**Hand-over after the visit to the toy distributor**

The customer sells building kits for children of eight and up. He wants a six-legged walking robot that the child pushes together by hand, then watches walk. The child should see how the walk is made. He expects 30,000 kits a year, and it is a cheap product: cost matters a great deal.

It must fit the building system that these children already own:
- holes of 4.9 mm on an 8 mm grid, in layers of 8 mm
- cross axles 4.8 mm across, with arms of 1.8 mm
- studs 4.8 mm across and 1.7 mm high

Whatever drives it and the power supply must be usable in other models, and the supply must have power to spare for one more motor.

What it must do:
- Walk forward and back on a table or short carpet, lifting its feet at least 8 mm. Steering is not asked for.
- Cover a metre within a minute on fresh cells.
- Stand in a shelf bay 130 mm long, 100 mm wide and 160 mm high, everything included.
- Weigh no more than 400 g with cells.
- Run at 9 V and 2.8 W for 4 hours on household cells, which the child changes without tools. A cell put in backward must do no harm.
- Survive being held fast while switched on, and work again afterwards without repair.
- Bear a child's hand: 50 N down on any electrical plug and 20 N on the hand control.

It is used indoors, and it falls under the electric toy safety standard, IEC 62115.

The maker is a toy firm with its own tool room. It has presses for metal and plastic, printing, wood and packing lines, and the usual outside suppliers for castings, turned and wire parts, rubber, extrusions, motors and electronics.

The designer's answer:

**Six feet from one motor**

The cost decides the drive first. A servo in each leg would need six drives and a controller, and two motors would buy steering that nobody asks for. I take one motor and let a linkage make the walk. Three feet stand while three swing: front and rear of one side with the middle of the other.

Each leg hangs on a crank pin, and its top is led by a rocker. A slot in the frame could guide the top instead, but it would rub and it is no piece of the system. The leg is a nine-hole beam with the crank pin 40 mm below the top pin and the foot hole 24 mm lower still. The rocker is 32 mm long, pivoted 16 mm behind and 16 mm above the crank centre.

The crank radius follows from the brief. Holes on an 8 mm square give 5.66 mm. Drawing the foot's path, I get 10 mm of lift over the standing feet and about 20 mm of stride, so 40 mm a turn. With a radius of 4 mm the lift falls to about 7 mm, under the 8 asked. With 8 mm the stride grows by a factor of 1.4 and neighbouring legs, whose cranks are 32 mm apart, collide. At 5.66 mm they pass with over 3 mm between them.

The price of so simple a linkage is that the body rises and falls by about 5.5 mm. Lifting 400 g at the steepest part of the path, 5.7 mm per radian, takes 3.9 N x 5.7 mm = 22 N·mm at the cranks, before friction.

**Turning all cranks the same way**

Cranks 32 mm apart could mesh directly with 32-tooth gears, but neighbours would then turn opposite ways. I use 24 teeth, an idler of 8, and 24 again, all module 1. Their centres are 16 mm apart, which lies on the grid.

Three axles right through the frame would need only one gear train to link them, but the motor lies in the middle, from 28 to 76 mm behind the front cross member, where the middle and rear axles would pass. So only the front axle crosses. The other cranks and the idlers turn on short axle pins in the lower rails. From the middle outward the layers are drive, L beams, uprights, rails, gears with rockers, and legs.

**From 8,200 rpm to a walk**

A size 130 can motor is the cheap choice: 8,200 rpm free at 9 V, 7.6 N·mm stalled. Two planetary stages of 12, 15 and 42 teeth give 4.5 x 4.5 = 20.25 to 1. That leaves 405 rpm free and about 275 rpm at 36 N·mm. More spur gears could finish the job, but a single-start worm on an eight-tooth wheel gives 8 to 1 in one mesh and turns the drive from lengthwise to crosswise.

I estimate 35 % for the worm when greased, so the cranks get 36 x 8 x 0.35 = 100 N·mm, over four times what the lift needs. The speed is 275 / 8 = 34 rpm, or 23 mm/s.

The worm pushes along its shaft with at least 100 / 4 = 25 N, and about 75 N at a stall. An unbroken collar at each end takes this on a plain face of the bearing block or the motor mount. Cross axles key both to the L beams, so they cannot tilt. The mount has a second sleeve 16 mm higher, on an axle through the brackets.

The wheel is a whole layer wide, 7.8 mm, with thick teeth and round roots. A stall loads one tip with 308 / 4.8 = 64 N and gives 28 MPa at the neck. On a face of 3.8 mm that would be 57 MPa, too much for moist nylon.

**Six cells and a hand on top**

2.8 W at 9 V is 0.31 A, so four hours take 1.24 Ah. AAA cells hold too little at that current; AA cells hold about 2 Ah. Six in series give 9 V.

I stack them three high and two wide. Three wide and two high would sit lower but bury the middle pair. This way every cell lies behind a side cover that slides and clicks. Lips over each plus contact let only a pip through, so a reversed cell makes no contact.

A small board under the top carries a slide switch that reverses, with off in the middle, and a 0.75 A resettable fuse, not drawn yet. The socket has four poles: two always live and two switched. Its plug has studs and contacts on top, so a second motor's plug stacks on it. Two motors at rated load draw 0.62 A, which the fuse passes when cool.

The box has pin holes in its lugs. The motor has three in its nose and a base for studs. Both serve in other models.

A stall on real cells draws an estimated 0.5 to 0.75 A, no more than the fuse must pass, so the fuse cannot catch it. A thermal protector glued to the can opens at 70 °C and resets itself. A flat four-core lead rises from the plug, loops over the box, drops behind it and enters the motor's tail between two jaws.

**Pieces by the hundred thousand**

At 180,000 legs a year, injection moulding is the only cheap way for the plastic.
- **ABS:** beams, box and housings, for stiffness and close size.
- **Acetal:** pins, axles, worm and crank gears, which must spring or slide.
- **PA6:** idlers and worm wheel, which run against acetal.
- **Glass-filled PBT:** the socket, because its contacts are soldered.

Pockets 3 mm deep in both faces leave the beams a 1.8 mm web. Push fits are 0.08 mm tight, which asks for moulds that hold 0.02. The rocker serves again as rear upright, and one axle serves both as worm shaft and as anchor.

Cell contacts are stamped from stainless spring steel and plug contacts from phosphor bronze. Motor, switch, protector, cells, lead and two screws are bought.

**Building it**

The factory closes the motor, plug and battery box. The child pins the motor to its mount and adds worm shaft, worm, bearing block, L beams, wheel and front axle, with grease from a sachet. The box with its brackets and face comes down from above. Rails, gears, rockers and legs follow from the sides, and the plug goes on last, from above. Everything the child builds comes apart by hand.

**Where the brief stands**

- **Size:** met. It is 88 mm wide, about 117 mm long and 145 mm high over the loop of the lead, with the body at its highest.
- **Mass:** met by estimate, 325 g.
- **Foot lift:** met, 10 mm.
- **Speed:** met by calculation, a metre in about 44 s at rated load on fresh cells.
- **9 V and 2.8 W:** met on fresh cells, 6 x 1.5 V. **Four hours:** to be tested, as the voltage falls in use.
- **Forward and back:** met on a table if the balance below holds; short carpet is to be tested.
- **Visible linkage, cells without tools, reversed cell:** met. Gears and legs lie outside, covers slide by hand, and the lips keep a flat end 0.8 mm off the contact.
- **System fit:** met in size, with 4.9 mm holes and 4.8 mm axles and studs; their grip is to be tested.
- **Second motor:** open until the fuse is sized for a warm box.
- **50 N on the plug:** the deck under the socket spans 53 mm and sees 420 N·mm on about 25 mm³, 17 MPa. The brackets see about 18 MPa beside their slots, by estimate. To be tested.
- **20 N on the slider:** about 22 MPa in the switch lever. To be tested.
- **Held fast:** by calculation the idlers' teeth see 27 MPa from a jammed rear leg, as shown below, without the notch at their roots. The front axle's twist under 308 N·mm has to be worked out. The protector should save the motor. To be tested, as is IEC 62115.
- **Cost:** not costed. That must be done before release.

Some weak spots stay open:
- There is no slip clutch. If one rear leg jams, the whole stall can pass through one idler: 26 N on a tooth tip. On a face of 3.8 mm that would be 55 MPa at its root, more than moist nylon should bear, and a tooth might break when the robot is held fast. So the idlers and crank gears have teeth a whole layer wide, like the worm wheel's: 55 x 3.8 / 7.8 = 27 MPa, for about 5 g more plastic. The idlers' roots are still sharp and must be rounded; then these teeth still need a test.
- The cells sit high. At the end of a stride the standing feet's edge crosses the centreline 38 mm behind the front cross member, and I estimate the centre of mass at 42. If it tips, it falls onto the other three feet, which are then almost down. These 4 mm rest on an estimate: the centre has to be worked out, and the box moved back if need be.
- The worm needs its grease, and a child who times the cranks wrongly gets a robot that does not walk. The gears need timing marks, which aren't in the model yet.

design.py (build123d, millimetres) builds the pieces and their assembly, and ends with product, the parts list, where each made piece names the folder of its shop programs. Its other words: bodies: what moves as one, the first standing still; joins: how the copies of a body hold; joints: a tree, each at 0 in the pose drawn; stops: copies that meet at the end of a range; loops: pins that close a linkage; couples: gears, screws, belts and cables; cables: drawn only; order: each copy with the way it comes from, and how far; show: about six seconds of the product at work; yearly: how many are made in a year; spec: the ratings, loads, sizes and flows of such a product; drives: what moves each axis; balances: it walks, flies, swims or balances. Part 1 of 3:

FILE: design.py
"""Brick-built six-legged walker. It faces -y; its left side is +x."""
import math
from itertools import combinations

from build123d import *


# The studless 8 mm building system: beams, pin holes, pins, cross axles and studs
PITCH = 8
BEAM_W = 7.4
BEAM_T = 7.8
HOLE = 4.9
CBORE = 6.2
CBORE_H = 0.8
TUBE = 7.2  # the wall round a pin hole, between the pockets
POCKET_W = 5.2
POCKET_W_BENT = 4.6
POCKET_H = 3.0
AXLE = 4.8
ARM = 1.8
AXLE_TIP = 0.5
AXLE_LEAD = 1.2
CLUTCH = 0.08  # interference of the fits that a hand makes and parts; it asks for brick moulds, which hold each size to 0.02
GRIP = 0.04  # interference of the stiffer and the smaller fits
KEYED = 0.04  # clearance of the arms of a cross axle in a cross hole
PLAY = 0.2  # clearance of the system's running fits
STEP = PLAY / 2  # end play, and the clearance of pieces that only locate each other
PIN = HOLE - PLAY
PIN_BORE = 3.1
COLLAR = 5.9
GATE_FLAT = 2.5  # sinks the gate below the collar
GATE_SUNK = 0.5  # the marks of gates on axles and gears lie so far below the faces that run
HUB_GATE = (1.4, 1.4)  # the place of the gate on the hub of a gear
GATE_DIMPLE = 2  # sinks it in the worm wheel and the idlers
LIP = 5.5
LIP_ROOM = 5.8
LIP_H = 0.5  # from the crest to the tip
LIP_LEAD, LIP_RELEASE = 35, 45  # ramps for going in and for coming out
PIN_SLOT = 1.3
PIN_SLOT_L = 5.8
RIDGE = 0.8
RIDGE_L = 4.8
STUD = 4.8
STUD_H = 1.7
BRICK = 2 * PITCH - PLAY
WALL = 1.2  # of hidden ribs and bosses
BEYOND = 1  # a cut runs so far past the face that it opens
DRAFT = 1
DRAFT_FINE = 0.6  # in bores and on deep cores
LAYER_END = PITCH - PLAY / 2

# Connectors and eyes
SPOOL_FLANGE = 1.2
SPOOL_WAIST = 6.2
SPOOL_SLOT = 1.0
SPOOL_BACK = 3.0  # the bearing block is cut back to pass the worm wheel
BRACKET_SLOT = 6.6
EYE_T = 3.2
EYE_WALL = 1.2
EYE_NOTCH = 3.6
EYE_SOCKET = 6.8

# Gears, module 1
MODULE = 1
PRESSURE = 20
CRANK_TEETH = 24
IDLER_TEETH = 8
ADDENDUM = 0.9  # in modules
BACKLASH = 0.15  # taken off each tooth, in modules
GEAR_FACE = BEAM_T  # on a face of 3.8, a jammed rear leg would load the root of an idler's tooth with 55 MPa
WHEEL_EXTRA = 0.06  # added to each tooth of the worm wheel, in modules; the thin thread of the worm leaves 0.15 of backlash
WHEEL_NECK = 7.0  # diameter at which its flanks run into the round root
CRANK_ROOT = 21.6
CRANK_RIM = 19.2
CRANK_WEB = 1.4
CRANK_TUBE = 6.6
CRANK_HUB = 7.0
CRANK_RADIUS = PITCH / math.sqrt(2)
IDLER_ROOT = 6.0
IDLER_TIP = 9.6
WORM_D = 9.6
WORM_ROOT = 6.0
WORM_L = 2 * PITCH - PLAY
WORM_CREST = 0.6
WORM_COLLAR, WORM_COLLAR_L = 7.4, 0.8  # an unbroken thrust face at each end
WORM_RUNOUT = (WORM_D - WORM_COLLAR) / 2  # blunts the ends of the thread
WORM_LEAD = math.pi * MODULE

# Layers from the middle outward, and stations from the front cross member rearward
INNER, POST, RAIL, GEAR, LEG = (PITCH * n for n in range(1, 6))
CRANKS = [1 * PITCH, 5 * PITCH, 9 * PITCH]
IDLERS = [3 * PITCH, 7 * PITCH]
PIVOTS = [3 * PITCH, 7 * PITCH, 11 * PITCH]
BRACKET_PINS = [4 * PITCH, 6 * PITCH]
MOUNT_AT = 3 * PITCH
REAR_AT = 10 * PITCH
WORM_AT = 1.5 * PITCH
MOTOR_AT = MOUNT_AT + PITCH / 2
# Heights over the holes of the lower rails
WORM_UP, RAIL_UP, EYE_UP, BOX_UP = PITCH, 2 * PITCH, 4 * PITCH, 3.5 * PITCH
# Linkage
LEG_TOP = 5 * PITCH
LEG_FOOT = 3 * PITCH
ROCKER = 4 * PITCH
CRANK_ANGLE = 22.5  # the left front crank pin, from rearward toward up

# Battery box: x along it, z from its underside
BOX_L, BOX_W, BOX_H, BOX_R = 63, 32, 56, 8
BOX_TOP = 1.4
BOX_SIDE = 1.0
BOX_END = 1.2
BOX_EDGE = 0.5
LUG_END = 5.5 * PITCH - PLAY / 2
LUG_W = 7.6
LUG_MID = BOX_H / 2
LUG_HOLES = 5 * PITCH
LUG_RIB = 0.9
LUG_FLOOR = 5.1
LUG_BAY = 4.4  # length of the truss beside the box
TRUSS = 0.8  # how far the corners of its pockets stand back
LUG_NOTCH, LUG_NOTCH_AT = (5.2, 2.6, 1.3), (40.3, 13.2)
WINDOW = (-20, 26.5)
WINDOW_TOP = 47.8
WINDOW_R = 2.4
WINDOW_FLARE = 1.8
CELL_BEVEL = (2, 0.6)
SCREW_UP = 52
SCREW_SEAT = 29.5
SCREW_HEAD_HOLE = 4.8
SCREW_HOLE = 2.4
SCREW_D, SCREW_L, SCREW_TIP = 2.2, 6.5, 1.8
SCREW_HEAD, SCREW_HEAD_H, SCREW_HEAD_R = 4.2, 1.8, 0.8
SCREW_RECESS = (0.5, 1)
SCREW_PILOT = 1.7
SCREW_PAD = 6.8
SOCKET_AT = -2 * PITCH
SLIDER_AT = (PITCH, -PITCH / 2)
SLIDER_L, SLIDER_W, SLIDER_T = 22, 7.0, 1.1
SLIDER_SUNK = 0.2
SLIDER_TRAVEL = 2
SLIDER_WINGS = (17, 9.6)
SLIDER_ROOM = 0.5  # under its plate and over its wings: screws, carrier, board and switch scatter by 0.35 in height
KNOB_UP = 4.6
LAMP_AT = (-6.6, -PITCH / 2)
LAMP_WINDOW = (1.0, 2.4)
ARROW_L, ARROW_NECK, ARROW_W, ARROW_HEAD = 8, 5, 2.2, 4.4
RELIEF = 0.3
COVER_T = 1.2
SEAM = 0.15
GRIP_AT = 14.5
GRIP_TOP, GRIP_PITCH, GRIP_W, GRIP_DEPTH = 41.8, 3.1, 1.6, 0.2
GRIP_LENGTHS = [12.4, 12.4, 12.4, 12.4, 12.4, 9.4, 6.4, 3.4]
PANEL, PANEL_UP = 12, 27
PIP, PIP_UP = 1.2, 23
COVER_SLIDE = 1.5
COVER_HOOK = 1.2  # how far tabs and posts reach behind the shell
COVER_TAB = (6, 1.0, 2.8)  # length, thickness, height
COVER_TAB_Y = 13.4
COVER_END = 30
COVER_CORNER = (28.3, 13)  # cut back underneath, to pass the bracket
POST_X, POST_Y = 28.9, 12.5
POST_ROOT = [(-15.4, 7.7), (-14.4, 4), (-POST_Y, 2.2)]  # inside the wall of the cover
# The detent bends each of a cover's two fingers by 0.4, with 1.7 N: it shuts with 4 N and opens with 9 N
BEAD, BEAD_CREST = 0.6, 0.15  # nib and bead
BEAD_LEAD, BEAD_RELEASE = 40, 60  # their ramps for shutting and for opening
FINGER_TOP, FINGER_SLIT = 17.2, 1
BARB = 0.4

# Cell carrier and contacts, for six IEC LR6 cells
CELL_D, CELL_L, CELL_R = 14.3, 50.3, 0.5
CELL_PIP = (5.1, 1.2)
CELL_PITCH = 14.8
ROWS = [8.7 + CELL_PITCH * n for n in range(3)]
CARRIER_END = 28.1
CARRIER_WALL = 1.7
SEAT = CARRIER_END - CARRIER_WALL  # the contacts lie on the inside of the end walls
CARRIER_RIB = 1.5
CARRIER_W = 28.8
DECK = 47
DECK_W = 26
DECK_WINDOWS = [(11, 6.6), (8, 5.6)]
FLOOR_W, FLOOR_T, KEEL_H = 16, 1.3, 4.4
DECK_NOTCH = (1.8, 4.2)  # passes the terminals: its depth from the wall, and where it starts from the middle
UPSTAND_L, UPSTAND_H = 48, 3.5
SHELF_W, SHELF_H = 9, 6
TOWER_D, TOWER_L = 4.4, 6
SIGN, SIGN_W, SIGN_H = 3, 0.6, 0.25  # the moulded plus and minus under each cell
SIGN_AT, SIGN_DOWN, SIGN_TAB = 15, 4.9, (5, 3.6)
PAD_W, PAD_FAR, PAD_NEAR = 8.6, 4.3, 3.2  # the pad for a plus end: its width, and its edges from the cell's axis
PAD_SHORT = 0.4  # the far edge of the minus terminal's pad
TOOTH, TOOTH_L, TOOTH_AT = 0.25, 1.3, 3  # the barbs that hold a pad in its slot
GUARD, GUARD_LAP = 0.8, 0.9  # the lips over a pad; only the pip of a plus end reaches between them, so a reversed cell makes no contact
GUARD_END, SEAT_END = 2.4, 4  # how far the lips and the raised wall run on past the cell's axis
# The leaf at each minus end gives 2.2 to 5.3 N on cells of 49.5 to 50.5; it meets the wall after 2.8 of the 3.1 that it springs back from
LEAF_T, LEAF_R, LEAF_W, LEAF_HEAD = 0.3, 1.2, 6, 2.4
LEAF_RISE, LEAF_FREE, LEAF_KNEE, LEAF_TIP = 9, 7, 45, 0.6
WING_AT, WING_W, WING_L, WING_ANGLE = 8.4, 3, 3.5, 40  # the ramps on the two leaves that a cell meets from the side
WING_ROOM = (2.1, 6, 1.8)  # their channel in the wall: depth, height, and where it starts from the middle
TAG_W, TAG_AT, TAG_HOLE = 2.4, 12, 1.0
MINUS_UP = 52

# Switch board
BOARD_L, BOARD_W, BOARD_R, BOARD_T = 43.4, 21, 1, 1.0
BOARD_UP = 47.7
BOARD_PEGS = [(-6, 6.5), (18, 3)]
BOARD_PEG, PEG_H = 2.2, 1.3
BOARD_SEAT = 4
BOARD_RESTS = [(-16, 4), (-18, -9), (-6, -8), (18, -3.5)]
BOARD_WIRES = [(17.5, -8), (17.5, 8)]  # plus, minus
WIRE_D, WIRE_HOLE, WIRE_BOW = 0.9, 1.0, 3
WIRE_ROOM = (3, 1.1)  # under the board, for the solder joint of each wire: diameter and height
SWITCH_L, SWITCH_W, SWITCH_H = 13, 6.6, 3.5
LEVER = (2, 1.5, 2)
SWITCH_PINS = [(x, y) for y in (-1.65, 1.65) for x in (-3.75, -1.25, 1.25, 3.75)]
SWITCH_SLOT = 1
SWITCH_PIN = (0.6, 0.4, 2)
SWITCH_HOLE = 0.9

# Four-pole stacking plug and socket: the outlet points to -y
PLUG_H = 6.4
PLUG_TOP = 1.1
PLUG_ROOM = PITCH + STUD - CLUTCH
RIM_L = PITCH + STUD
WELL_L, WELL_W = 10.8, 2.8
WELL_OPEN = 7
LIP_NOTCH = 1.9
LIP_SUNK = {"plug": 0.4, "socket": 0.7}
OUTLET_W, OUTLET_FROM, OUTLET_TO = 9, -6, -12.2
OUTLET_PANEL = (6.6, 3.8, 0.15)
STUD_DIMPLE = (1, 0.2)
PLUG_FLOOR = (2.0, 3.1)
PLUG_WINDOW = (3, 1.1)
KEY_W, KEY_TO, KEY_H = 8.4, -11, 1.5  # the socket's key, which lets the plug on one way only
KEY_ROOM = STUD_H + STEP  # under the outlet: it takes the key, or the outlet of a plug below
OUTLET_WINDOW, OUTLET_WINDOW_AT, OUTLET_SILL = (2, 1.2), -9.3, 2.8
CORE_D = 1.4
LEAD_W = 4 * CORE_D
LEAD_GRIP = 1.0  # between the jaws that close on the lead, in the plug and in the motor
JAW_L, PLUG_JAWS = 1, (-10.7, -7.6)
PLUG_ARM, PLUG_ARM_SLIT, PLUG_ARM_ROOT = 0.9, 0.6, 1.2
PLUG_RIB, PLUG_RIB_ANGLE = 0.6, 68
PLUG_BARB, PLUG_BARB_Y = 0.3, (4.3, 5.3)
OUTLET_BARB = 0.25  # these barbs are rigid, and the short walls of the outlet spring no further
SOCKET_FLANGE = (6.6, 8.6)
SOCKET_LEG = 2.2
SOCKET_FOOT = BOARD_UP + BOARD_T - BOX_H
SOCKET_FLOOR = SOCKET_FOOT + 1  # stands clear of the solder joints
FOUR = (-1.5, -0.5, 0.5, 1.5)  # four places in a row, in pitches
CORE_UP = PLUG_FLOOR[1] + CORE_D / 2
BLADE_W, BLADE_T, BLADE_R, BLADE_LIP = 1.6, 0.3, 0.6, 0.4  # the socket's blades
BLADE_STEM, BLADE_HOLE, BLADE_TAIL = 1.2, 1.4, 0.6
BLADE_PRELOAD, BLADE_ROOM = 0.2, 0.35  # how far the plug bends a blade of the socket, with 1.6 N, and the gap behind it
FORK_W, FORK_T = 1.4, 0.2  # the plug's blades, which pierce the lead
FORK_SLOT = [(1.0, 0), (0.5, 0.4), (0.5, 2.6), (0.3, 3), (0.3, 4.2)]  # width and height; its end grips a conductor of 26 AWG
FORK_BARB, FORK_BARB_AT = 0.12, (2, 2.6)

# Medium geared motor: z along its axis from the front face, y up
MOTOR_D, MOTOR_L, NOSE_L = 24, 48, 20
MOTOR_BASE, MOTOR_SPLIT = -13.6, -9.1
MOTOR_BORE = 19.6
MOTOR_FLOOR = 8.1
MOTOR_POCKET = 6.3
SPIGOT_D, SPIGOT_L = 21.9, 1.2
SPIGOT_GAP = 13  # the round sides of the can leave no room for the lap
TONGUE_L, TONGUE_X = 4, (5.6, 8.4)
SHELL_GAP = 14.2
MOTOR_WALL = 1.2
LATCH_AT, LATCH_X, LATCH_L, LATCH_W = 23, 7.7, 1.8, 2.2
LATCH_ANGLE, LATCH_ARC = 47, 10
LOW_BARB, LOW_BARB_Y = 0.5, (-7.9, -5.7)  # two more barbs, on tongues that rise from the base, keep the tail of the shell from lifting
FLUTE_ANGLE, FLUTE_R, FLUTE_DEPTH = 60, 3.2, 0.3  # two flutes run along the top
FLUTE_WALL = 1
MOTOR_PINS = [(-PITCH, 0), (PITCH, 0), (0, PITCH)]
LEAD_UP = 7.4
CLAMP_W, CLAMP_SILL = 13, 5.3  # the lower jaw on the lead
CLAMP_PEG, CLAMP_PEGS = 1.2, [(-5.6, 6), (5.6, 6)]
CLAMP_TEETH = (46.3, 47.2)
# Its two planetary stages
FINE = 0.4
SUN_TEETH, PLANET_TEETH = 12, 15
RING_TEETH = SUN_TEETH + 2 * PLANET_TEETH
STAGE = 1 + RING_TEETH / SUN_TEETH
ORBIT = FINE * (SUN_TEETH + PLANET_TEETH) / 2
PLANETS = [0, 120, 240]
FINE_FACE = 3
GATE_ROOM = 0.5  # the teeth of planets and pinion end so far short, to leave room for the mark of the gate
PLANET_HUB = 3.4
DEDENDUM = 1.2  # in modules
RING_ADDENDUM = 0.7  # in modules
JAW_W = 7
PLANET_PIN = 2
PLATE_D, PLATE_T = 14.4, 1.2
HUB_D = 7.4
OUTPUT_AT = MOTOR_FLOOR + STEP
SECOND_AT = OUTPUT_AT + PLATE_T + STEP
MIDDLE_AT = SECOND_AT + FINE_FACE + 2 * STEP
FIRST_AT = MIDDLE_AT + PLATE_T + STEP
BULKHEAD_AT = FIRST_AT + FINE_FACE + 2 * STEP
# Its can motor, size 130, and the board on its tabs
CAN_D, CAN_FLATS, CAN_L, CAN_R = 20.1, 15.1, 25, 0.9
CAN_CAP, CAN_SHEET = 5, 0.5
CAN_BOSS, CAN_BOSS_H = 6.1, 1.6
CAN_TAIL, CAN_TAIL_H = 10, 2
CAN_SHAFT, CAN_SHAFT_L = 2, 9.5
KNURL_D, KNURL_RIB, KNURL_RIBS = 2.06, 0.3, 10
CAN_TABS, CAN_TAB = 7.2, (0.4, 1.4, 2)
CAN_AT = BULKHEAD_AT + CAN_BOSS_H
TAIL_L, TAIL_W, TAIL_R, TAIL_T = 18, 18, 5.5, 0.8
TAIL_GAP = 0.6
TAIL_AT = CAN_AT + CAN_L + TAIL_GAP
TAIL_HOLE = CAN_TAIL + 2 * PLAY
TAIL_TAB_HOLE = 1.6
TAIL_WIRE_HOLE = 0.7
TAIL_PADS = [(CORE_D * n, LEAD_UP) for n in FOUR]
# The thermal protector on the flat of the can
PROTECTOR, PROTECTOR_AT = (5.4, 2.4, 13.5), 24
PROTECTOR_WIRE, PROTECTOR_PADS = 0.7, [(-3.9, 7.7), (3.9, 7.7)]

TAPER = math.tan(math.radians(DRAFT_FINE))
ON_FLOOR = (Align.CENTER, Align.CENTER, Align.MIN)
HANGING = (Align.CENTER, Align.CENTER, Align.MAX)
SIDES = (1, -1)
BOTH_FACES = [Pos(0, 0, BEAM_T / 2), Pos(0, 0, -BEAM_T / 2) * Rot(180, 0, 0)]


def polar(radius, angle):
    return radius * math.cos(math.radians(angle)), radius * math.sin(math.radians(angle))


def slab(x, y, z, mode=Mode.ADD):
    """A block between two values on each axis."""
    with Locations((sum(x) / 2, sum(y) / 2, sum(z) / 2)):
        return Box(abs(x[1] - x[0]), abs(y[1] - y[0]), abs(z[1] - z[0]), mode=mode)


def about(middle, size):
    return middle - size / 2, middle + size / 2


# ---------------------------------------------------------------- beams and connectors

def cross(arm, across):
    """Section of the system's cross axle, or of a hole for it."""
    with BuildSketch() as section:
        Rectangle(2 * across, arm)
        Rectangle(arm, 2 * across)
        Circle(across / 2, mode=Mode.INTERSECT)
    return section.sketch


def cross_hole():
    """One pair of arms is short, so that the axle springs the hub oval and is gripped; the flanks carry the torque."""
    with BuildSketch() as section:
        for turn, across in ((0, AXLE - CLUTCH), (90, AXLE + KEYED)):
            with BuildSketch():
                Rectangle(2 * AXLE, ARM + KEYED, rotation=turn)
                Circle(across / 2, mode=Mode.INTERSECT)
    return section.sketch


def cross_room():
    """The room of a cross hole through a beam: its middle grips lightly all round and leaves the frame no play; it widens toward both mouths."""
    land = cross(ARM - GRIP / 2, AXLE - GRIP)
    with BuildPart() as room:
        extrude(land, BEAM_T / 2 - AXLE_LEAD, both=True)
        for s in SIDES:
            extrude(Plane.XY.offset(s * (BEAM_T / 2 - AXLE_LEAD)) * land, AXLE_LEAD, dir=(0, 0, s), taper=-3 * DRAFT)
    return room.part


def pin_hole(length=BEAM_T, plain=()):
    """The room of a pin hole along z, drafted from the middle and counterbored but for the plain ends."""
    seat, mouth = length / 2 - CBORE_H, length / 2 + PLAY
    bored = [(HOLE / 2 + TAPER * seat, seat), (CBORE / 2 - 2 * TAPER, seat), (CBORE / 2, mouth), (0, mouth)]
    upper, lower = ([(HOLE / 2 + TAPER * mouth, mouth), (0, mouth)] if s in plain else bored for s in SIDES)
    with BuildPart() as room:
        with BuildSketch(Plane.XZ):
            Polygon(*[(r, -z) for r, z in lower[::-1]], (HOLE / 2, 0), *upper, align=None)
        revolve(axis=Axis.Z)
    return room.part


def pin_holes(places):
    room = pin_hole()
    with Locations(*places):
        add(room, mode=Mode.SUBTRACT)


def row(count, start=(0, 0)):
    return [(start[0] + PITCH * n, start[1]) for n in range(count)]


def beam(arms, holes, crosses=()):
    """Arms with round ends, their pin holes and cross holes, and a pocket in both faces between neighbours."""
    with BuildPart() as part:
        with BuildSketch():
            for a, b in arms:
                SlotCenterPoint((Vector(a) + Vector(b)) / 2, b, BEAM_W)
        extrude(amount=BEAM_T / 2, both=True, taper=DRAFT)
        with BuildSketch() as pocket:
            Rectangle(PITCH, POCKET_W if len(arms) == 1 else POCKET_W_BENT)
            with GridLocations(PITCH, 0, 2, 1):
                Circle(TUBE / 2, mode=Mode.SUBTRACT)
        core = extrude(pocket.sketch, -POCKET_H, taper=DRAFT, mode=Mode.PRIVATE)
        pairs = [(Vector(a), Vector(b)) for a, b in combinations([*holes, *crosses], 2) if math.dist(a, b) == PITCH]
        with Locations(*[Pos((a + b) / 2) * Rot(0, 0, 90 * (a.X == b.X)) for a, b in pairs]):
            with Locations(*BOTH_FACES):
                add(core, mode=Mode.SUBTRACT)
        pin_holes(holes)
        for place in crosses:
            add(Pos(place) * cross_room(), mode=Mode.SUBTRACT)
    return part.part


def straight_beam(count):
    holes = row(count)
    return beam([(holes[0], holes[-1])], holes)


def make_leg():
    return straight_beam(9)


def make_rocker():
    return straight_beam(5)


def make_upper_rail():
    return straight_beam(13)


def make_lower_rail():
    return straight_beam(11)


def make_front_upright():
    return straight_beam(3)


def make_l_beam():
    """Its cross holes keep the bearing block and the motor mount from turning under the worm's thrust."""
    top, corner, end = (0, PITCH), (0, 0), (MOUNT_AT, 0)  # the long arm and the cross holes
    return beam([(corner, top), (corner, end)], [top, *row(2, (PITCH, 0))], [corner, end])


def make_t_beam():
    foot = (0, -2 * PITCH)  # the stem
    return beam([((-PITCH, 0), (PITCH, 0)), ((0, 0), foot)], [*row(3, (-PITCH, 0)), (0, -PITCH), foot])


def make_bracket():
    """Double-bent beam: three holes upright, a slotted diagonal, seven holes level."""
    top, knee, end = (0, 2 * PITCH), (2 * PITCH, -2 * PITCH), (8 * PITCH, -2 * PITCH)
    with BuildPart() as part:
        add(beam([((0, 0), top), ((0, 0), knee), (knee, end)], [(0, 0), (0, PITCH), *row(6, knee)], [top, end]))
        for level, width, depth in ((0, HOLE, BEAM_T), (BEAM_T / 2, CBORE, CBORE_H), (-BEAM_T / 2, CBORE, CBORE_H)):
            with BuildSketch(Plane.XY.offset(level)):
                with Locations((PITCH, -PITCH)):
                    SlotCenterToCenter(BRACKET_SLOT, width, rotation=-45)
            extrude(amount=depth, both=True, taper=-DRAFT, mode=Mode.SUBTRACT)
    return part.part


def spool():
    """Waisted sleeve along x for a cross axle, with the neck that carries it one pitch below a pin hole."""
    with BuildPart() as part:
        with BuildSketch(Plane.YZ):
            SlotOverall(BEAM_W - 2 * RELIEF, SPOOL_WAIST)
            Rectangle(PITCH - TUBE / 2 + SPOOL_FLANGE, SPOOL_WAIST, align=(Align.MIN, Align.CENTER))
        extrude(amount=BEAM_T / 2 - SPOOL_FLANGE, both=True)
        with Locations(*[Pos(s * (BEAM_T - SPOOL_FLANGE) / 2, 0, 0) * Rot(0, 90, 0) for s in SIDES]):
            Cylinder(BEAM_W / 2, SPOOL_FLANGE)
        with BuildSketch():
            Rectangle(BEAM_T, 4 * PITCH)
        extrude(amount=BEAM_T, both=True, taper=DRAFT_FINE, mode=Mode.INTERSECT)
        Box(BEAM_T - 3 * SPOOL_FLANGE, SPOOL_SLOT, BEAM_W, mode=Mode.SUBTRACT)
        extrude(Plane.YZ * cross_hole(), BEAM_T, both=True, mode=Mode.SUBTRACT)
    return part.part


def make_bearing_block():
    """The rear end of its bore is plain, as the thrust face for the worm."""
    with BuildPart() as part:
        add(spool())
        slab(about(0, PITCH), about(0, 2 * PITCH), (SPOOL_BACK, PITCH), Mode.SUBTRACT)
        with BuildSketch():
            with Locations((0, PITCH)):
                Circle(BEAM_T / 2)
        extrude(amount=BEAM_T / 2, both=True, taper=DRAFT)
        with Locations((0, PITCH)):
            add(pin_hole(plain=[1]), mode=Mode.SUBTRACT)
    return part.part


def make_motor_mount():
    """Two pin holes for the motor and a plain bore with thrust faces between them. The lower sleeve ties it to the L beams, the upper one to the brackets."""
    with BuildPart() as part:
        with Locations((-PITCH, PITCH)):
            add(straight_beam(3))
        with Locations((0, 0), Pos(0, 2 * PITCH) * Rot(0, 0, 180)):
            add(spool())
        with Locations((0, PITCH)):
            Cylinder(CBORE / 2 + STEP, BEAM_T)
            add(pin_hole(plain=SIDES), mode=Mode.SUBTRACT)
    return part.part


def make_rear_connector():
    """Straight connector: a cross socket at each end, a pin hole between them."""
    with BuildPart() as part:
        Cylinder(BEAM_W / 2 - PLAY, 3 * PITCH - PLAY, rotation=(0, 90, 0))
        with BuildSketch():
            Circle(BEAM_W / 2)
        extrude(amount=BEAM_T / 2, both=True, taper=DRAFT)
        pin_holes([(0, 0)])
        for s in SIDES:
            extrude(Plane.YZ.offset(s * PITCH / 2) * cross_hole(), s * PITCH, mode=Mode.SUBTRACT)
    return part.part


# ---------------------------------------------------------------- pins and axles

def pin_end(ridged):
    """One layer of a snap pin along +x: half the collar, shank, slotted end and lips. Ridges make it grip."""
    with BuildPart() as part:
        with BuildSketch(Plane.YZ):
            Circle(COLLAR / 2)
        extrude(amount=CBORE_H)
        crest = LAYER_END - LIP_H
        root = crest - (LIP - PIN) / 2 / math.tan(math.radians(LIP_RELEASE))
        with BuildSketch(Plane.YZ):
            Circle(PIN / 2)
        extrude(amount=root)
        with BuildPart():
            with BuildSketch():
                tip = LIP / 2 - LIP_H * math.tan(math.radians(LIP_LEAD))
                Polygon((root, 0), (LAYER_END, 0), (LAYER_END, tip), (crest, LIP / 2), (root, PIN / 2), align=None)
            revolve(axis=Axis.X)
            with BuildSketch(Plane.YZ):
                SlotOverall(LIP + STEP, PIN - STEP)
            extrude(amount=PITCH, mode=Mode.INTERSECT)
        if ridged:
            with BuildSketch(Plane.YZ.offset(CBORE_H)):
                with PolarLocations((HOLE + CLUTCH - RIDGE) / 2, 4, 45):
                    Circle(RIDGE / 2)
            extrude(amount=RIDGE_L)
        Cylinder(PIN_BORE / 2, 2 * PITCH, rotation=(0, 90, 0), mode=Mode.SUBTRACT)
        slab((LAYER_END - PIN_SLOT_L, PITCH), about(0, PIN_SLOT), about(0, PITCH), Mode.SUBTRACT)
    return part.part


def snap_pin(ridged):
    with BuildPart() as part:
        with PolarLocations(0, 2):
            add(pin_end(ridged))
        slab(about(0, 2 * CBORE_H), (GATE_FLAT, COLLAR), about(0, COLLAR), Mode.SUBTRACT)
    return part.part


def make_pivot_pin():
    return snap_pin(False)


def make_friction_pin():
    return snap_pin(True)


def cross_axle(length):
    """At the -x end one arm stops short, to sink the gate."""
    with BuildPart() as part:
        with BuildSketch():
            Rectangle(length, AXLE / 2, align=(Align.CENTER, Align.MIN))
            chamfer(vertices().group_by(Axis.Y)[-1], AXLE_TIP)
        revolve(axis=Axis.X)
        extrude(Plane.YZ * cross(ARM, 2 * AXLE), length, both=True, mode=Mode.INTERSECT)
        with BuildSketch(Plane.XY.shift_origin((GATE_SUNK - length / 2, 0))):
            Polygon((-BEYOND, ARM / 2), (0, ARM / 2), (0, AXLE / 2 - AXLE_TIP), (2 * AXLE_TIP, AXLE / 2 + AXLE_TIP), (-BEYOND, AXLE / 2 + AXLE_TIP), align=None)
        extrude(amount=ARM, both=True, mode=Mode.SUBTRACT)
    return part.part


def half_axle(ridged):
    """A snap pin toward +x and one layer of cross axle toward -x."""
    with BuildPart() as part:
        add(cross_axle(2 * LAYER_END))
        split(bisect_by=Plane.YZ, keep=Keep.BOTTOM)
        add(pin_end(ridged))
        with BuildSketch(Plane.YZ):
            Circle(PIN / 2)
        extrude(amount=CBORE_H)
    return part.part


def make_axle_pin():
    return half_axle(False)


def make_friction_axle_pin():
    return half_axle(True)


def make_drive_axle():
    return cross_axle(9 * PITCH - PLAY)


def make_tie_axle():
    return cross_axle(7 * PITCH - PLAY)


def make_worm_shaft():
    return cross_axle(5 * PITCH - PLAY)


def make_mount_axle():
    return cross_axle(3 * PITCH - PLAY)


def make_stud_pin():
    with BuildPart() as part:
        add(pin_end(True))
        with BuildSketch(Plane.YZ):
            Circle(STUD / 2)
            Circle(PIN_BORE / 2, mode=Mode.SUBTRACT)
        extrude(amount=-STUD_H)
        chamfer(part.faces().sort_by(Axis.X)[0].outer_wire().edges(), RELIEF)
    return part.part


def make_eye_carrier():
    """Three-hole beam with a friction pin at each end."""
    with BuildPart() as part:
        with Locations((-PITCH, 0)):
            add(straight_beam(3))
        for s in SIDES:
            with BuildSketch(Plane.YZ.offset(s * 1.5 * PITCH)):
                Circle(COLLAR / 2)
            extrude(amount=-s * (PITCH - HOLE / 2) / 2)
        with PolarLocations(1.5 * PITCH, 2):
            add(pin_end(True))
        pin_holes([(-PITCH, 0), (PITCH, 0)])
    return part.part


def make_eye():
    """Round tile: hollow behind, with a socket for one stud and four notches in its rim."""
    hollow = EYE_T - EYE_WALL
    with BuildPart() as part:
        with BuildSketch():
            Circle(BRICK / 2)
        extrude(amount=EYE_T, taper=DRAFT)
        fillet(part.edges().group_by(Axis.Z)[-1], RELIEF)
        with BuildSketch():
            Circle(BRICK / 2 - EYE_WALL)
            with PolarLocations(BRICK / 2, 4, 45):
                Rectangle(EYE_NOTCH, EYE_NOTCH)
            Circle(EYE_SOCKET / 2, mode=Mode.SUBTRACT)
            Circle((STUD - CLUTCH) / 2)
        extrude(amount=hollow, mode=Mode.SUBTRACT)
    return part.part


# ---------------------------------------------------------------- gears

def involute(angle):
    return math.tan(angle) - angle


def teeth(module, count, root, tip, thinner, neck=None):
    """Outline of a spur gear with a tooth on +x. Below the base circle the flanks run radially, down to the root or to the neck of a round root."""
    pressure = math.radians(PRESSURE)
    base = module * count / 2 * math.cos(pressure)
    start = max(base, root / 2)

    def flank(radius, side, n):
        half = (math.pi / 2 - thinner) / count + involute(pressure) - involute(math.acos(min(base / radius, 1)))
        return polar(radius, 360 * n / count + side * math.degrees(half))

    radii = (start, (start + tip / 2) / 2, tip / 2)
    foot = (neck or root) / 2
    with BuildSketch() as outline:
        with BuildLine():
            for n in range(count):
                for side in SIDES:
                    ThreePointArc(*[flank(r, side, n) for r in radii])
                    if foot < start:
                        Line(flank(foot, side, n), flank(start, side, n))
                Line(flank(tip / 2, -1, n), flank(tip / 2, 1, n))
                if neck:
                    ThreePointArc(flank(foot, 1, n), polar(root / 2, 360 * (n + 0.5) / count), flank(foot, -1, n + 1))
                else:
                    Line(flank(foot, 1, n), flank(foot, -1, n + 1))
        make_face()
    return outline.sketch


def gate_seat():
    """One quarter of a hub's end face is sunk for the gate."""
    with BuildPart() as room:
        slab(*[((ARM + KEYED) / 2, CRANK_HUB / 2)] * 2, (BEAM_T / 2 - GATE_SUNK, BEAM_T))
    return room.part


def make_crank_gear():
    """24 teeth, a cross hole, and four pin holes on a square of one pitch."""
    with BuildPart() as part:
        extrude(teeth(MODULE, CRANK_TEETH, CRANK_ROOT, MODULE * (CRANK_TEETH + 2 * ADDENDUM), BACKLASH), GEAR_FACE / 2, both=True)
        with Locations((0, 0, CRANK_WEB / 2), Pos(0, 0, -CRANK_WEB / 2) * Rot(180, 0, 0)):
            Cylinder(CRANK_RIM / 2, GEAR_FACE, align=ON_FLOOR, mode=Mode.SUBTRACT)
        with GridLocations(PITCH, PITCH, 2, 2):
            Cylinder(CRANK_TUBE / 2, BEAM_T - 2 * CBORE_H)
        Cylinder(CRANK_HUB / 2, BEAM_T)
        pin_holes(GridLocations(PITCH, PITCH, 2, 2).locations)
        extrude(cross_hole(), BEAM_T, both=True, mode=Mode.SUBTRACT)
        add(gate_seat(), mode=Mode.SUBTRACT)
    return part.part


def make_idler():
    """Eight teeth, a whole layer wide: 27 MPa at the root when the whole stall passes through one idler."""
    with BuildPart() as part:
        extrude(teeth(MODULE, IDLER_TEETH, IDLER_ROOT - PLAY, IDLER_TIP, BACKLASH), GEAR_FACE / 2, both=True)
        Cylinder(IDLER_ROOT / 2, BEAM_T)
        extrude(cross_hole(), BEAM_T, both=True, mode=Mode.SUBTRACT)
        with Locations((*HUB_GATE, BEAM_T / 2)):
            Cylinder(GATE_DIMPLE / 2, GATE_SUNK, align=HANGING, mode=Mode.SUBTRACT)
    return part.part


def make_worm_wheel():
    """Eight thick teeth with round roots, a whole layer wide: 28 MPa at the neck when the stalled drive loads one tip."""
    with BuildPart() as part:
        extrude(teeth(MODULE, IDLER_TEETH, IDLER_ROOT, IDLER_TIP, -WHEEL_EXTRA, WHEEL_NECK), BEAM_T / 2, both=True)
        extrude(cross_hole(), BEAM_T, both=True, mode=Mode.SUBTRACT)
        with Locations((*HUB_GATE, BEAM_T / 2)):
            Cylinder(GATE_DIMPLE / 2, GATE_SUNK, align=HANGING, mode=Mode.SUBTRACT)
    return part.part


def make_worm():
    """Single start, right hand; the thread crosses +x at z = 0. It slides on its shaft, and a collar at each end takes the thrust."""
    flank = math.tan(math.radians(PRESSURE))
    outer = WORM_D / 2 + PLAY
    widths = [(r, (WORM_LEAD - WORM_CREST) / 2 - (WORM_D / 2 - r) * flank) for r in (WORM_ROOT / 2, outer)]
    with BuildPart() as groove:
        with BuildLine() as turn:
            Helix(WORM_LEAD, WORM_LEAD, outer)
        with BuildSketch(Plane.XZ):
            Polygon(*[(r, -w) for r, w in widths], *widths[::-1], align=None)
        sweep(path=turn.line, is_frenet=True)
    with BuildPart() as part:
        Cylinder(WORM_D / 2, WORM_L, rotation=(0, 0, 45))
        chamfer(part.edges().filter_by(GeomType.CIRCLE), WORM_RUNOUT)
        for n in range(-3, 4):
            with Locations((0, 0, (n - 0.5) * WORM_LEAD)):
                add(groove.part, mode=Mode.SUBTRACT)
        with Locations(*[(0, 0, s * (WORM_L - WORM_COLLAR_L) / 2) for s in SIDES]):
            Cylinder(WORM_COLLAR / 2 + GRIP, WORM_COLLAR_L)
        extrude(cross(ARM + PLAY / 2, HOLE - PLAY / 4), WORM_L / 2, both=True, taper=-DRAFT_FINE, mode=Mode.SUBTRACT)
    return part.part


# ---------------------------------------------------------------- battery box

def box_room():
    """The hollow of the shell, open downward and below the side frames."""
    low = BOX_W / 2 - BOX_SIDE
    high = low - TAPER * (BOX_H - 2 * BOX_R)
    with BuildPart() as room:
        with BuildSketch(Plane.YZ):
            with BuildLine():
                Polyline((0, -BOX_R), (BOX_W, -BOX_R), (BOX_W, BOX_R), (low, BOX_R), (high, BOX_H - BOX_R))
                RadiusArc((high, BOX_H - BOX_R), (high - BOX_R + BOX_TOP, BOX_H - BOX_TOP), BOX_TOP - BOX_R)
                Line((high - BOX_R + BOX_TOP, BOX_H - BOX_TOP), (0, BOX_H - BOX_TOP))
                mirror(about=Plane.YZ)
            make_face()
        extrude(amount=BOX_L, both=True)
        with BuildSketch(Plane.XY.offset(-BOX_R)):
            Rectangle(BOX_L - 2 * BOX_END + 2 * TAPER * BOX_R, 4 * BOX_W)
        extrude(amount=2 * BOX_H, taper=DRAFT_FINE, mode=Mode.INTERSECT)
        with BuildSketch(Plane.XY.offset(BOX_R)):  # a bevel behind the wide frame lets the cells swing in
            run, rise = CELL_BEVEL
            ramp = [(WINDOW[0] - 3 * run, 2 * rise - low), (WINDOW[0], -low - rise), (WINDOW[0] + run, -low - rise), (WINDOW[0] + run, 2 * rise - low)]
            with PolarLocations(0, 2):
                Polygon(*ramp, align=None)
        extrude(amount=WINDOW_TOP - WINDOW_R - BOX_R, taper=DRAFT_FINE)
    return room.part


def window(inset, foot):
    """Outline of the side opening, on x and z, with its foot that runs out to both ends."""
    left, right = WINDOW[0] + inset, WINDOW[1] - inset
    top, waist = WINDOW_TOP - inset, BOX_R - inset
    with BuildSketch() as outline:
        Polygon((-foot, -PITCH), (foot, -PITCH), (foot, waist), (right, waist), (right, top), (left, top), (left, waist), (-foot, waist), align=None)
        fillet(vertices().group_by(Axis.Y)[-1], WINDOW_R - inset)
        fillet([v for v in vertices().group_by(Axis.Y)[1] if abs(v.X) < foot - BEYOND], WINDOW_FLARE + inset)
    return outline.sketch


def lug():
    """The lug at +x, +y: three side holes, two end holes, a truss and the windows for the lips of pins."""
    face, outer = BOX_L / 2, PITCH + LUG_W / 2
    holes = [LUG_MID + PITCH * n for n in (-1, 0, 1)]
    ends = [LUG_MID + 2 * PITCH * s for s in SIDES]
    bay, reach = face + LUG_BAY, 1.5 * PITCH - TRUSS
    flank = Plane((0, outer, LUG_MID), x_dir=(1, 0, 0), z_dir=(0, -1, 0))
    with BuildPart() as part:
        with BuildSketch(Plane.YZ.offset(face - BOX_END / 2)):
            with Locations((PITCH, LUG_MID)):
                SlotCenterToCenter(4 * PITCH, LUG_W + PLAY, rotation=90)
        extrude(amount=LUG_END - face + BOX_END / 2, taper=DRAFT_FINE)
        with BuildSketch(flank.offset(-PLAY)) as pockets:
            for s in SIDES:
                Polygon((face, s * (reach - TRUSS)), (face, s * TRUSS), (bay - TRUSS / 2, s * reach / 2), align=None)
                Polygon((face + TRUSS, s * reach), (bay, s * (reach / 2 + WALL)), (bay, s * reach), align=None)
            Polygon((face + TRUSS, 0), (bay, WALL - reach / 2), (bay, reach / 2 - WALL), align=None)
        for pocket in pockets.faces():
            extrude(flank.offset(-PLAY) * pocket, outer + PLAY - LUG_FLOOR, dir=(0, -1, 0), taper=DRAFT_FINE, mode=Mode.SUBTRACT)
        with BuildSketch(flank.offset(-PLAY)):
            with Locations(*[(LUG_NOTCH_AT[0], s * LUG_NOTCH_AT[1]) for s in SIDES]):
                Rectangle(*LUG_NOTCH[:2])
        extrude(amount=LUG_NOTCH[2], mode=Mode.SUBTRACT)
        with BuildSketch(flank.offset(-PLAY)):
            with Locations(*[(LUG_HOLES, s * PITCH / 2) for s in SIDES]):
                Rectangle(POCKET_W, PITCH)
            with Locations(*[(LUG_HOLES, z - LUG_MID) for z in holes]):
                Circle(TUBE / 2, mode=Mode.SUBTRACT)
        extrude(amount=POCKET_H, taper=DRAFT, mode=Mode.SUBTRACT)
        for z in holes:
            with Locations(Pos(LUG_HOLES, PITCH, z) * Rot(90, 0, 0)):
                Cone(HOLE / 2 + TAPER * BEAM_T, HOLE / 2, BEAM_T, mode=Mode.SUBTRACT)
                with Locations((0, 0, -BEAM_T / 2)):
                    Cone(CBORE / 2, CBORE / 2 - 4 * TAPER, 2 * CBORE_H, mode=Mode.SUBTRACT)
            with BuildSketch(Plane.XZ.offset(-PITCH + BEAM_T / 2 - CBORE_H)):  # the inner counterbores open toward the end
                with Locations((LUG_HOLES + PITCH / 2, z)):
                    SlotCenterToCenter(PITCH, CBORE + PLAY)
            extrude(amount=2 * CBORE_H, mode=Mode.SUBTRACT)
        for z in ends:
            with BuildSketch(Plane.YZ.offset(face)):
                with Locations((PITCH, z)):
                    Circle(LIP_ROOM / 2)
                    out = math.copysign(1, z - LUG_MID)
                    Polygon((0, -out * LIP_ROOM / 2), (LUG_W, -out * (LIP_ROOM / 2 + RELIEF)), (LUG_W, out * LUG_W), (0, out * LUG_W), align=None)
            extrude(amount=LUG_END - face - BEAM_T + CBORE_H, mode=Mode.SUBTRACT)
            with Locations(Pos(LUG_END, PITCH, z) * Rot(0, -90, 0)):
                Cone(HOLE / 2 + TAPER * PITCH, HOLE / 2, PITCH, align=ON_FLOOR, mode=Mode.SUBTRACT)
                Cone(CBORE / 2, CBORE / 2 - 2 * TAPER, CBORE_H, align=ON_FLOOR, mode=Mode.SUBTRACT)
    return part.part


def key_notch():
    """The opening in the top for the key of the socket."""
    with BuildPart() as room:
        slab(about(SOCKET_AT, KEY_W + PLAY), (0, KEY_TO - STEP), (BOX_H - 2 * BOX_TOP, BOX_H))
    return room.part


def make_box_shell():
    face = BOX_L / 2
    with BuildPart() as part:
        with BuildSketch(Plane.YZ):
            RectangleRounded(BOX_W, BOX_H, BOX_R, align=(Align.CENTER, Align.MIN))
        extrude(amount=face, both=True)
        fillet([edge for end in part.faces().filter_by(Axis.X) for edge in end.edges()], BOX_EDGE)
        with BuildSketch():  # the end faces are drafted toward both sides
            lean = face - TAPER * BOX_W
            Polygon((face, -PITCH), (face, PITCH), (lean, PITCH + BOX_W), (-lean, PITCH + BOX_W), (-face, PITCH), (-face, -PITCH), (-lean, -PITCH - BOX_W), (lean, -PITCH - BOX_W), align=None)
        extrude(amount=BOX_H, mode=Mode.INTERSECT)
        add(box_room(), mode=Mode.SUBTRACT)
        opening = extrude(Plane.XZ.offset(BOX_W / 2 - BOX_R + 2 * BEYOND) * window(0, face - BOX_END - PLAY), PITCH, mode=Mode.PRIVATE)
        one = lug()
        pair = [one, one.mirror(Plane.XZ)]
        with BuildSketch(Plane.XY.offset(BOX_H - BOX_TOP)):
            with Locations((CARRIER_END, 0)):
                Rectangle(2 * WALL, SCREW_PAD, align=(Align.MIN, Align.CENTER))
        pad = extrude(amount=SCREW_UP - SCREW_PAD / 2 - BOX_H + BOX_TOP, taper=DRAFT_FINE, mode=Mode.PRIVATE)
        with PolarLocations(0, 2):
            add(opening, mode=Mode.SUBTRACT)
            add(pair)
            add(pad)
            with Locations(Pos(SCREW_SEAT, 0, SCREW_UP) * Rot(0, 90, 0)):
                Cone(SCREW_HEAD_HOLE / 2, SCREW_HEAD_HOLE / 2 + 4 * TAPER, face - SCREW_SEAT + BEYOND, align=ON_FLOOR, mode=Mode.SUBTRACT)
                Cylinder(SCREW_HOLE / 2, 2 * TOWER_D, mode=Mode.SUBTRACT)
        top = Plane.XY.offset(BOX_H)
        with BuildSketch(top):
            with Locations((SOCKET_AT, 0)):
                Rectangle(BRICK + PLAY, BRICK + PLAY / 2)
            with Locations(SLIDER_AT):
                Rectangle(SLIDER_L + PLAY, SLIDER_W + 2 * PLAY)
            with Locations(LAMP_AT):
                Rectangle(*LAMP_WINDOW)
        extrude(amount=-2 * BOX_TOP, mode=Mode.SUBTRACT)
        add(key_notch(), mode=Mode.SUBTRACT)
        ledge, sunk = SLIDER_L + 2 * SLIDER_TRAVEL + PLAY, SLIDER_SUNK + SLIDER_T + SLIDER_ROOM
        for s in SIDES:  # the slider's plate runs over a sunk ledge at each end; its wings stay between them
            x = SLIDER_AT[0] + s * (SLIDER_L + PLAY) / 2, SLIDER_AT[0] + s * (ledge / 2 + LUG_RIB)
            slab(x, about(SLIDER_AT[1], SLIDER_W + 2 * (PLAY + LUG_RIB)), (BOX_H - sunk - LUG_RIB, BOX_H - BOX_TOP + PLAY))
        with BuildSketch(top):
            with Locations(SLIDER_AT):
                RectangleRounded(ledge, SLIDER_W + 2 * PLAY, 2 * RELIEF)
        extrude(amount=-sunk, mode=Mode.SUBTRACT)
        with BuildSketch(top):  # forward, stop and reverse beside the slider
            with Locations((SLIDER_AT[0], PITCH / 2)):
                Rectangle(ARROW_HEAD, ARROW_HEAD)
                with PolarLocations(ARROW_HEAD, 2):
                    neck, shaft, head = ARROW_NECK, ARROW_W / 2, ARROW_HEAD / 2
                    Polygon((0, -shaft), (neck, -shaft), (neck, -head), (ARROW_L, 0), (neck, head), (neck, shaft), (0, shaft), align=None)
        extrude(amount=-RELIEF, mode=Mode.SUBTRACT)
    return part.part


def cover_section(inset):
    """The room inside a cover's outer face or, inset by its wall, inside its inner face; on y and z."""
    side = inset - BOX_W / 2
    with BuildSketch() as room:
        Polygon((side, inset), (0, inset), (0, BOX_H), (side, BOX_H), align=None)
        fillet(vertices().group_by(Axis.X)[0].sort_by(Axis.Y)[0], BOX_R - inset)
    return room.sketch


def cover_corners():
    """What is cut from both ends of a cover's lip."""
    x, y = COVER_CORNER
    with BuildPart() as corners:
        with BuildSketch(Plane.XY.offset(-BEYOND)):
            Polygon((COVER_END, -y), (BOX_L, -y), (BOX_L, -FLOOR_W / 2), (x, -FLOOR_W / 2), align=None)
            mirror(about=Plane.YZ)
        extrude(amount=BOX_R + COVER_HOOK + 2 * BEYOND, dir=(0, 0, 1))
    return corners.part


# Closed, the nib on the cover's post lies just above the bead on the carrier's finger
LEAD_RISE, RELEASE_RISE = (BEAD / math.tan(math.radians(angle)) for angle in (BEAD_LEAD, BEAD_RELEASE))
NIB_FOOT = BOX_R - SEAM
BEAD_TOP = NIB_FOOT + (POST_X - CARRIER_END) * RELEASE_RISE / BEAD - STEP / 2
BEAD_FOOT = BEAD_TOP - RELEASE_RISE - BEAD_CREST - LEAD_RISE


def ridge(x, out, foot, lower, upper):
    """Section of a nib or bead on x and z, with the heights of its two ramps: it stands on the face at x, toward out."""
    crest = x + out * BEAD
    return Polygon((x, foot), (crest, foot + lower), (crest, foot + lower + BEAD_CREST), (x, foot + lower + BEAD_CREST + upper), align=None)


def cover_tabs():
    return [sum(WINDOW) / 2 + s * 1.5 * PITCH for s in SIDES]


def make_battery_cover():
    """Drawn on the -y side of the box. It slides up: two tabs and two posts go behind the shell, and the posts click over the carrier's fingers."""
    skin, middle = -BOX_W / 2, sum(WINDOW) / 2
    outside = Plane.XZ.offset(-skin)
    with BuildPart() as part:
        with BuildSketch(Plane.YZ):
            add(cover_section(0))
            add(cover_section(COVER_T), mode=Mode.SUBTRACT)
        extrude(amount=BOX_L / 2, both=True)
        extrude(Plane.XZ.offset(FLOOR_W / 2 + SEAM) * window(SEAM, COVER_END), -skin, mode=Mode.INTERSECT)
        length, thick, high = COVER_TAB
        top = WINDOW_TOP + COVER_HOOK
        for x in cover_tabs():
            slab(about(x, length), (-COVER_TAB_Y, -COVER_TAB_Y - thick), (top - high, top))
            slab(about(x, length), (-COVER_TAB_Y, skin + PLAY), (top - high, WINDOW_TOP - SEAM))
        with BuildPart():
            wall, top = skin + COVER_T + PLAY, BOX_R + COVER_HOOK
            with BuildSketch(Plane.YZ.offset(POST_X)):
                Polygon((-POST_Y, top), (wall, top), (wall, POST_ROOT[0][1]), *POST_ROOT, align=None)
            extrude(amount=COVER_END - POST_X, dir=(1, 0, 0))
            with BuildSketch(Plane.XZ.offset(POST_Y)):
                ridge(POST_X, -1, NIB_FOOT, RELEASE_RISE, LEAD_RISE)
            extrude(amount=-wall - POST_Y, dir=(0, -1, 0))
            mirror(about=Plane.YZ)
        add(cover_corners(), mode=Mode.SUBTRACT)
        with BuildSketch(outside):
            for n, length in enumerate(GRIP_LENGTHS):
                with Locations(*[(middle + s * GRIP_AT, GRIP_TOP - n * GRIP_PITCH) for s in SIDES]):
                    SlotOverall(length, GRIP_W)
            with Locations((middle, PANEL_UP)):
                Rectangle(PANEL, PANEL)
        extrude(amount=-GRIP_DEPTH, mode=Mode.SUBTRACT)
        with Locations(outside * Pos(middle, PIP_UP, -GRIP_DEPTH)):
            Cylinder(PIP / 2, GRIP_DEPTH, align=ON_FLOOR)
    return part.part


UPPER, LOWER = (ROWS[1] + ROWS[2]) / 2, (ROWS[0] + ROWS[1]) / 2
CELL_Y = CELL_PITCH / 2
SEAT_MIDDLE = SEAT - TAPER * CELL_Y  # the end walls are drafted from the middle
# In series from the plus terminal: down the left side and up the right one. Side, row, and the end that is plus.
CELLS = [(-1, 2, 1), (-1, 1, -1), (-1, 0, 1), (1, 0, -1), (1, 1, 1), (1, 2, -1)]
# Where the contacts lie on the carrier's end walls: the end (x), the pad's y and z, and the turn that points its leaf at the next minus end
LINKS = [(-1, -CELL_Y, ROWS[1], 0), (-1, CELL_Y, ROWS[0], 90), (1, CELL_Y, ROWS[1], 180)]
RAMP_LINKS = [(1, -CELL_Y, ROWS[0], 0), (-1, CELL_Y, ROWS[2], 180)]
PLUS, MINUS = (1, -CELL_Y, ROWS[2], 0), (1, CELL_Y, MINUS_UP, 180)


def wall_place(end, y, z):
    """On an end wall, opposite a cell's axis; y points up and z at the cell."""
    return Plane((end * SEAT, y, z), x_dir=(0, -end, 0), z_dir=(-end, 0, 0)).location


def contact_place(end, y, z, turn):
    """The back of a contact's pad, which lies on the draft of the wall."""
    return wall_place(end, y, z) * Rot(0, -end * math.copysign(DRAFT_FINE, y), turn)

def contact_holder(end, y, z, turn, far=PAD_FAR):
    """Lips, stop and slot for one pad, which slides in from the side of the carrier. The cells press it onto the wall; the lips hold its far edge down."""
    half, out = PAD_W / 2, -end * y / CELL_Y
    if turn == 90:
        lips = [((s * (half - GUARD_LAP), s * (half + WALL)), SEAT_END) for s in SIDES]
        slot, stop = about(0, PAD_W + STEP), PAD_NEAR
    else:
        up = -1 if turn else 1
        lips = [((-up * (far + WALL), up * edge), reach) for edge, reach in ((GUARD_LAP - far, GUARD_END), (PAD_NEAR + WALL, GUARD_LAP - half))]
        slot, stop = (-up * (far + STEP / 2), up * PAD_NEAR), half + TOOTH

    def drawn(start, span, heights, length, taper):
        with BuildSketch(Plane.YZ.offset(-out * start)) as section:
            with Locations((sum(span) / 2, sum(heights) / 2)):
                Rectangle(abs(span[1] - span[0]), heights[1] - heights[0])
        return extrude(section.sketch, length, dir=(out, 0, 0), taper=taper, mode=Mode.PRIVATE)

    with BuildPart() as holder:
        for span, reach in lips:
            add(drawn(CELL_Y, span, (-CARRIER_WALL / 2, LEAF_T + GUARD), CELL_Y + reach, DRAFT_FINE))
        add(drawn(stop, slot, (TAPER * stop, TAPER * stop + LEAF_T), CELL_PITCH, -DRAFT_FINE), mode=Mode.SUBTRACT)
    return holder.part.moved(wall_place(end, y, z))


def finger_slits():
    """They free the two fingers of the end wall at +x."""
    with BuildPart() as slits:
        for s in SIDES:
            slab((SEAT - PLAY, CARRIER_END + PLAY), (s * (POST_Y - FINGER_SLIT), s * POST_Y), (FLOOR_T, FINGER_TOP))
            slab((SEAT - PLAY, CARRIER_END + PLAY), (s * POST_Y, s * (CARRIER_W / 2 + BEYOND)), (FLOOR_T, BEAD_FOOT))
    return slits.part


def wing_channel():
    """Room for the ramps of the middle cell's leaf at +x, -y."""
    depth, high, start = WING_ROOM
    with BuildPart() as room:
        with BuildSketch(Plane.XZ.offset(start)):
            with Locations((SEAT + depth, ROWS[1])):
                Rectangle(depth + PLAY, high, align=(Align.MAX, Align.CENTER))
        extrude(amount=CARRIER_W / 2, taper=-DRAFT_FINE)
    return room.part


def deck_windows():
    """Room under the board for the leads of the switch and the socket."""
    with BuildSketch() as windows:
        with Locations(SLIDER_AT):
            Rectangle(*DECK_WINDOWS[0])
        with Locations((SOCKET_AT, -PITCH / 2)):
            Rectangle(*DECK_WINDOWS[1])
    return windows.sketch


def wire_dimples():
    """Room under the board for the solder joints of the two wires. Their floors keep the joints off the cells."""
    with BuildPart() as room:
        with Locations(*[(x, y, BOARD_UP) for x, y in BOARD_WIRES]):
            Cylinder(WIRE_ROOM[0] / 2, WIRE_ROOM[1], align=HANGING)
    return room.part


def tower_core():
    """The pilot hole of the screw tower at +x, and the pocket that keeps its wall even."""
    with BuildPart() as room:
        with BuildSketch(Plane.YZ.offset(CARRIER_END)):
            with Locations((0, DECK + PLAY)):
                Rectangle(TOWER_D / 2, TOWER_D / 2, align=(Align.CENTER, Align.MIN))
        extrude(amount=WALL - TOWER_L, taper=DRAFT)
        with BuildSketch(Plane.YZ.offset(CARRIER_END)):
            with Locations((0, SCREW_UP)):
                Circle(SCREW_PILOT / 2)
        extrude(amount=-TOWER_L)
    return room.part


def make_cell_carrier():
    """The frame that holds the cells, their contacts and the board. Its floor carries the cells and closes the box between the covers."""
    with BuildPart() as part:
        with BuildSketch(Plane.YZ.offset(SEAT_MIDDLE)):
            with Locations((0, COVER_T + PLAY)):
                RectangleRounded(CARRIER_W, 2 * BOX_H, BOX_R - COVER_T - PLAY, align=(Align.CENTER, Align.MIN))
                Rectangle(CARRIER_W, DECK - COVER_T - PLAY, align=(Align.CENTER, Align.MIN), mode=Mode.INTERSECT)
            with Locations((0, FLOOR_T)):
                Rectangle(FLOOR_W - 2 * PLAY, FLOOR_T)
        extrude(amount=CARRIER_END - SEAT_MIDDLE)
        with BuildSketch(Plane.XZ):
            Rectangle(2 * SEAT_MIDDLE, 4 * BOX_H)
        extrude(amount=BOX_W, both=True, taper=-DRAFT_FINE, mode=Mode.SUBTRACT)
        with BuildSketch(Plane.YZ.offset(CARRIER_END)):
            with Locations((0, (SCREW_UP + DECK) / 2)):
                Trapezoid(TOWER_D + PLAY, SCREW_UP - DECK, 90 - math.degrees(math.atan(PLAY / 2 / (SCREW_UP - DECK))))
            with Locations((0, SCREW_UP)):
                Circle(TOWER_D / 2)
        extrude(amount=-TOWER_L)
        for s in SIDES:
            with BuildSketch(Plane.XZ.offset(s * POST_Y)):
                ridge(CARRIER_END, 1, BEAD_FOOT, LEAD_RISE, RELEASE_RISE)
            extrude(amount=CARRIER_W / 2 - POST_Y - STEP, dir=(0, -s, 0))
        with BuildSketch(Plane.YZ):
            half, sag = FLOOR_W / 2, FLOOR_W / 2 * TAPER
            Polygon((-half, sag), (0, 0), (half, sag), (half, FLOOR_T), (0, FLOOR_T + sag), (-half, FLOOR_T), align=None)
        extrude(amount=COVER_END)
        with BuildSketch(Plane.YZ):
            under, sag = DECK - CARRIER_RIB, DECK_W / 2 * TAPER
            Polygon((-DECK_W / 2, DECK), (-DECK_W / 2, under + sag), (0, under), (DECK_W / 2, under + sag), (DECK_W / 2, DECK), align=None)
            with Locations((0, FLOOR_T / 2)):
                Rectangle(CARRIER_RIB, KEEL_H - FLOOR_T / 2, align=(Align.CENTER, Align.MIN))
            with Locations((0, DECK)):
                Rectangle(CARRIER_RIB, KEEL_H, align=(Align.CENTER, Align.MAX))
            with Locations((0, LOWER), (0, UPPER)):
                Rectangle(CARRIER_RIB, SHELF_H)
                tip, root = CARRIER_RIB / 2 - SHELF_W * TAPER, CARRIER_RIB / 2
                Polygon((-SHELF_W / 2, -tip), (0, -root), (SHELF_W / 2, -tip), (SHELF_W / 2, tip), (0, root), (-SHELF_W / 2, tip), align=None)
        extrude(amount=CARRIER_END)
        with Locations(*[(SIGN_AT, 0, z - SIGN_DOWN) for z in ROWS]):
            Box(SIGN_TAB[0], CARRIER_RIB, SIGN_TAB[1])
        mirror(about=Plane.YZ)
        with BuildSketch(Plane.XY.offset(DECK)):  # these stiffen the deck against the push on the plug
            with GridLocations(0, DECK_W - CARRIER_RIB, 1, 2):
                Rectangle(UPSTAND_L, CARRIER_RIB)
        extrude(amount=UPSTAND_H, taper=DRAFT)
        for side, n, plus in CELLS:
            with Locations(*[(s * SIGN_AT, side * CARRIER_RIB / 2, ROWS[n] - SIGN_DOWN) for s in SIDES]):
                Box(SIGN, 2 * SIGN_H, SIGN_W)
            with Locations((plus * SIGN_AT, side * CARRIER_RIB / 2, ROWS[n] - SIGN_DOWN)):
                Box(SIGN_W, 2 * SIGN_H, SIGN)
        for s in SIDES:
            with BuildSketch(Plane.XZ.offset(s * DECK_NOTCH[1])):
                with Locations((SEAT_MIDDLE + TAPER * DECK_NOTCH[1], DECK)):
                    Rectangle(DECK_NOTCH[0], 4 * CARRIER_RIB, align=(Align.MAX, Align.CENTER))
            extrude(amount=s * DECK_W / 2, taper=-DRAFT_FINE, mode=Mode.SUBTRACT)
        with BuildSketch(Plane.XZ):  # the wall rises behind the minus terminal
            with Locations((CARRIER_END, DECK - PLAY)):
                Rectangle(CARRIER_END - SEAT_MIDDLE, MINUS_UP + PAD_SHORT + WALL - DECK + PLAY, align=(Align.MAX, Align.MIN))
        extrude(amount=-CELL_Y - SEAT_END, taper=DRAFT_FINE)
        add([contact_holder(*place) for place in [*LINKS, *RAMP_LINKS, PLUS]])
        add(contact_holder(*MINUS, PAD_SHORT))
        depth, high, start = WING_ROOM
        bulge = Box(SEAT + depth + WALL - CARRIER_END, CARRIER_W / 2 - start + WALL, high + 2 * WALL, align=(Align.MIN, Align.MIN, Align.CENTER), mode=Mode.PRIVATE)
        with PolarLocations(0, 2):
            add(Pos(CARRIER_END, -CARRIER_W / 2, ROWS[1]) * bulge)
            for room in (wing_channel(), finger_slits(), tower_core()):
                add(room, mode=Mode.SUBTRACT)
        extrude(Plane.XY.offset(DECK) * deck_windows(), -CARRIER_RIB, mode=Mode.SUBTRACT)
        add(wire_dimples(), mode=Mode.SUBTRACT)
        with Locations(*[(x, y, DECK) for x, y in BOARD_PEGS + BOARD_RESTS]):
            Cylinder(BOARD_SEAT / 2, BOARD_UP - DECK, align=ON_FLOOR)
        with BuildPart(mode=Mode.PRIVATE) as peg:
            Cylinder((BOARD_PEG + CLUTCH) / 2, BOARD_T + PEG_H, align=ON_FLOOR)
            chamfer(peg.edges().group_by(Axis.Z)[-1], RELIEF)
        with Locations(*[(x, y, BOARD_UP) for x, y in BOARD_PEGS]):
            add(peg.part)
    return part.part
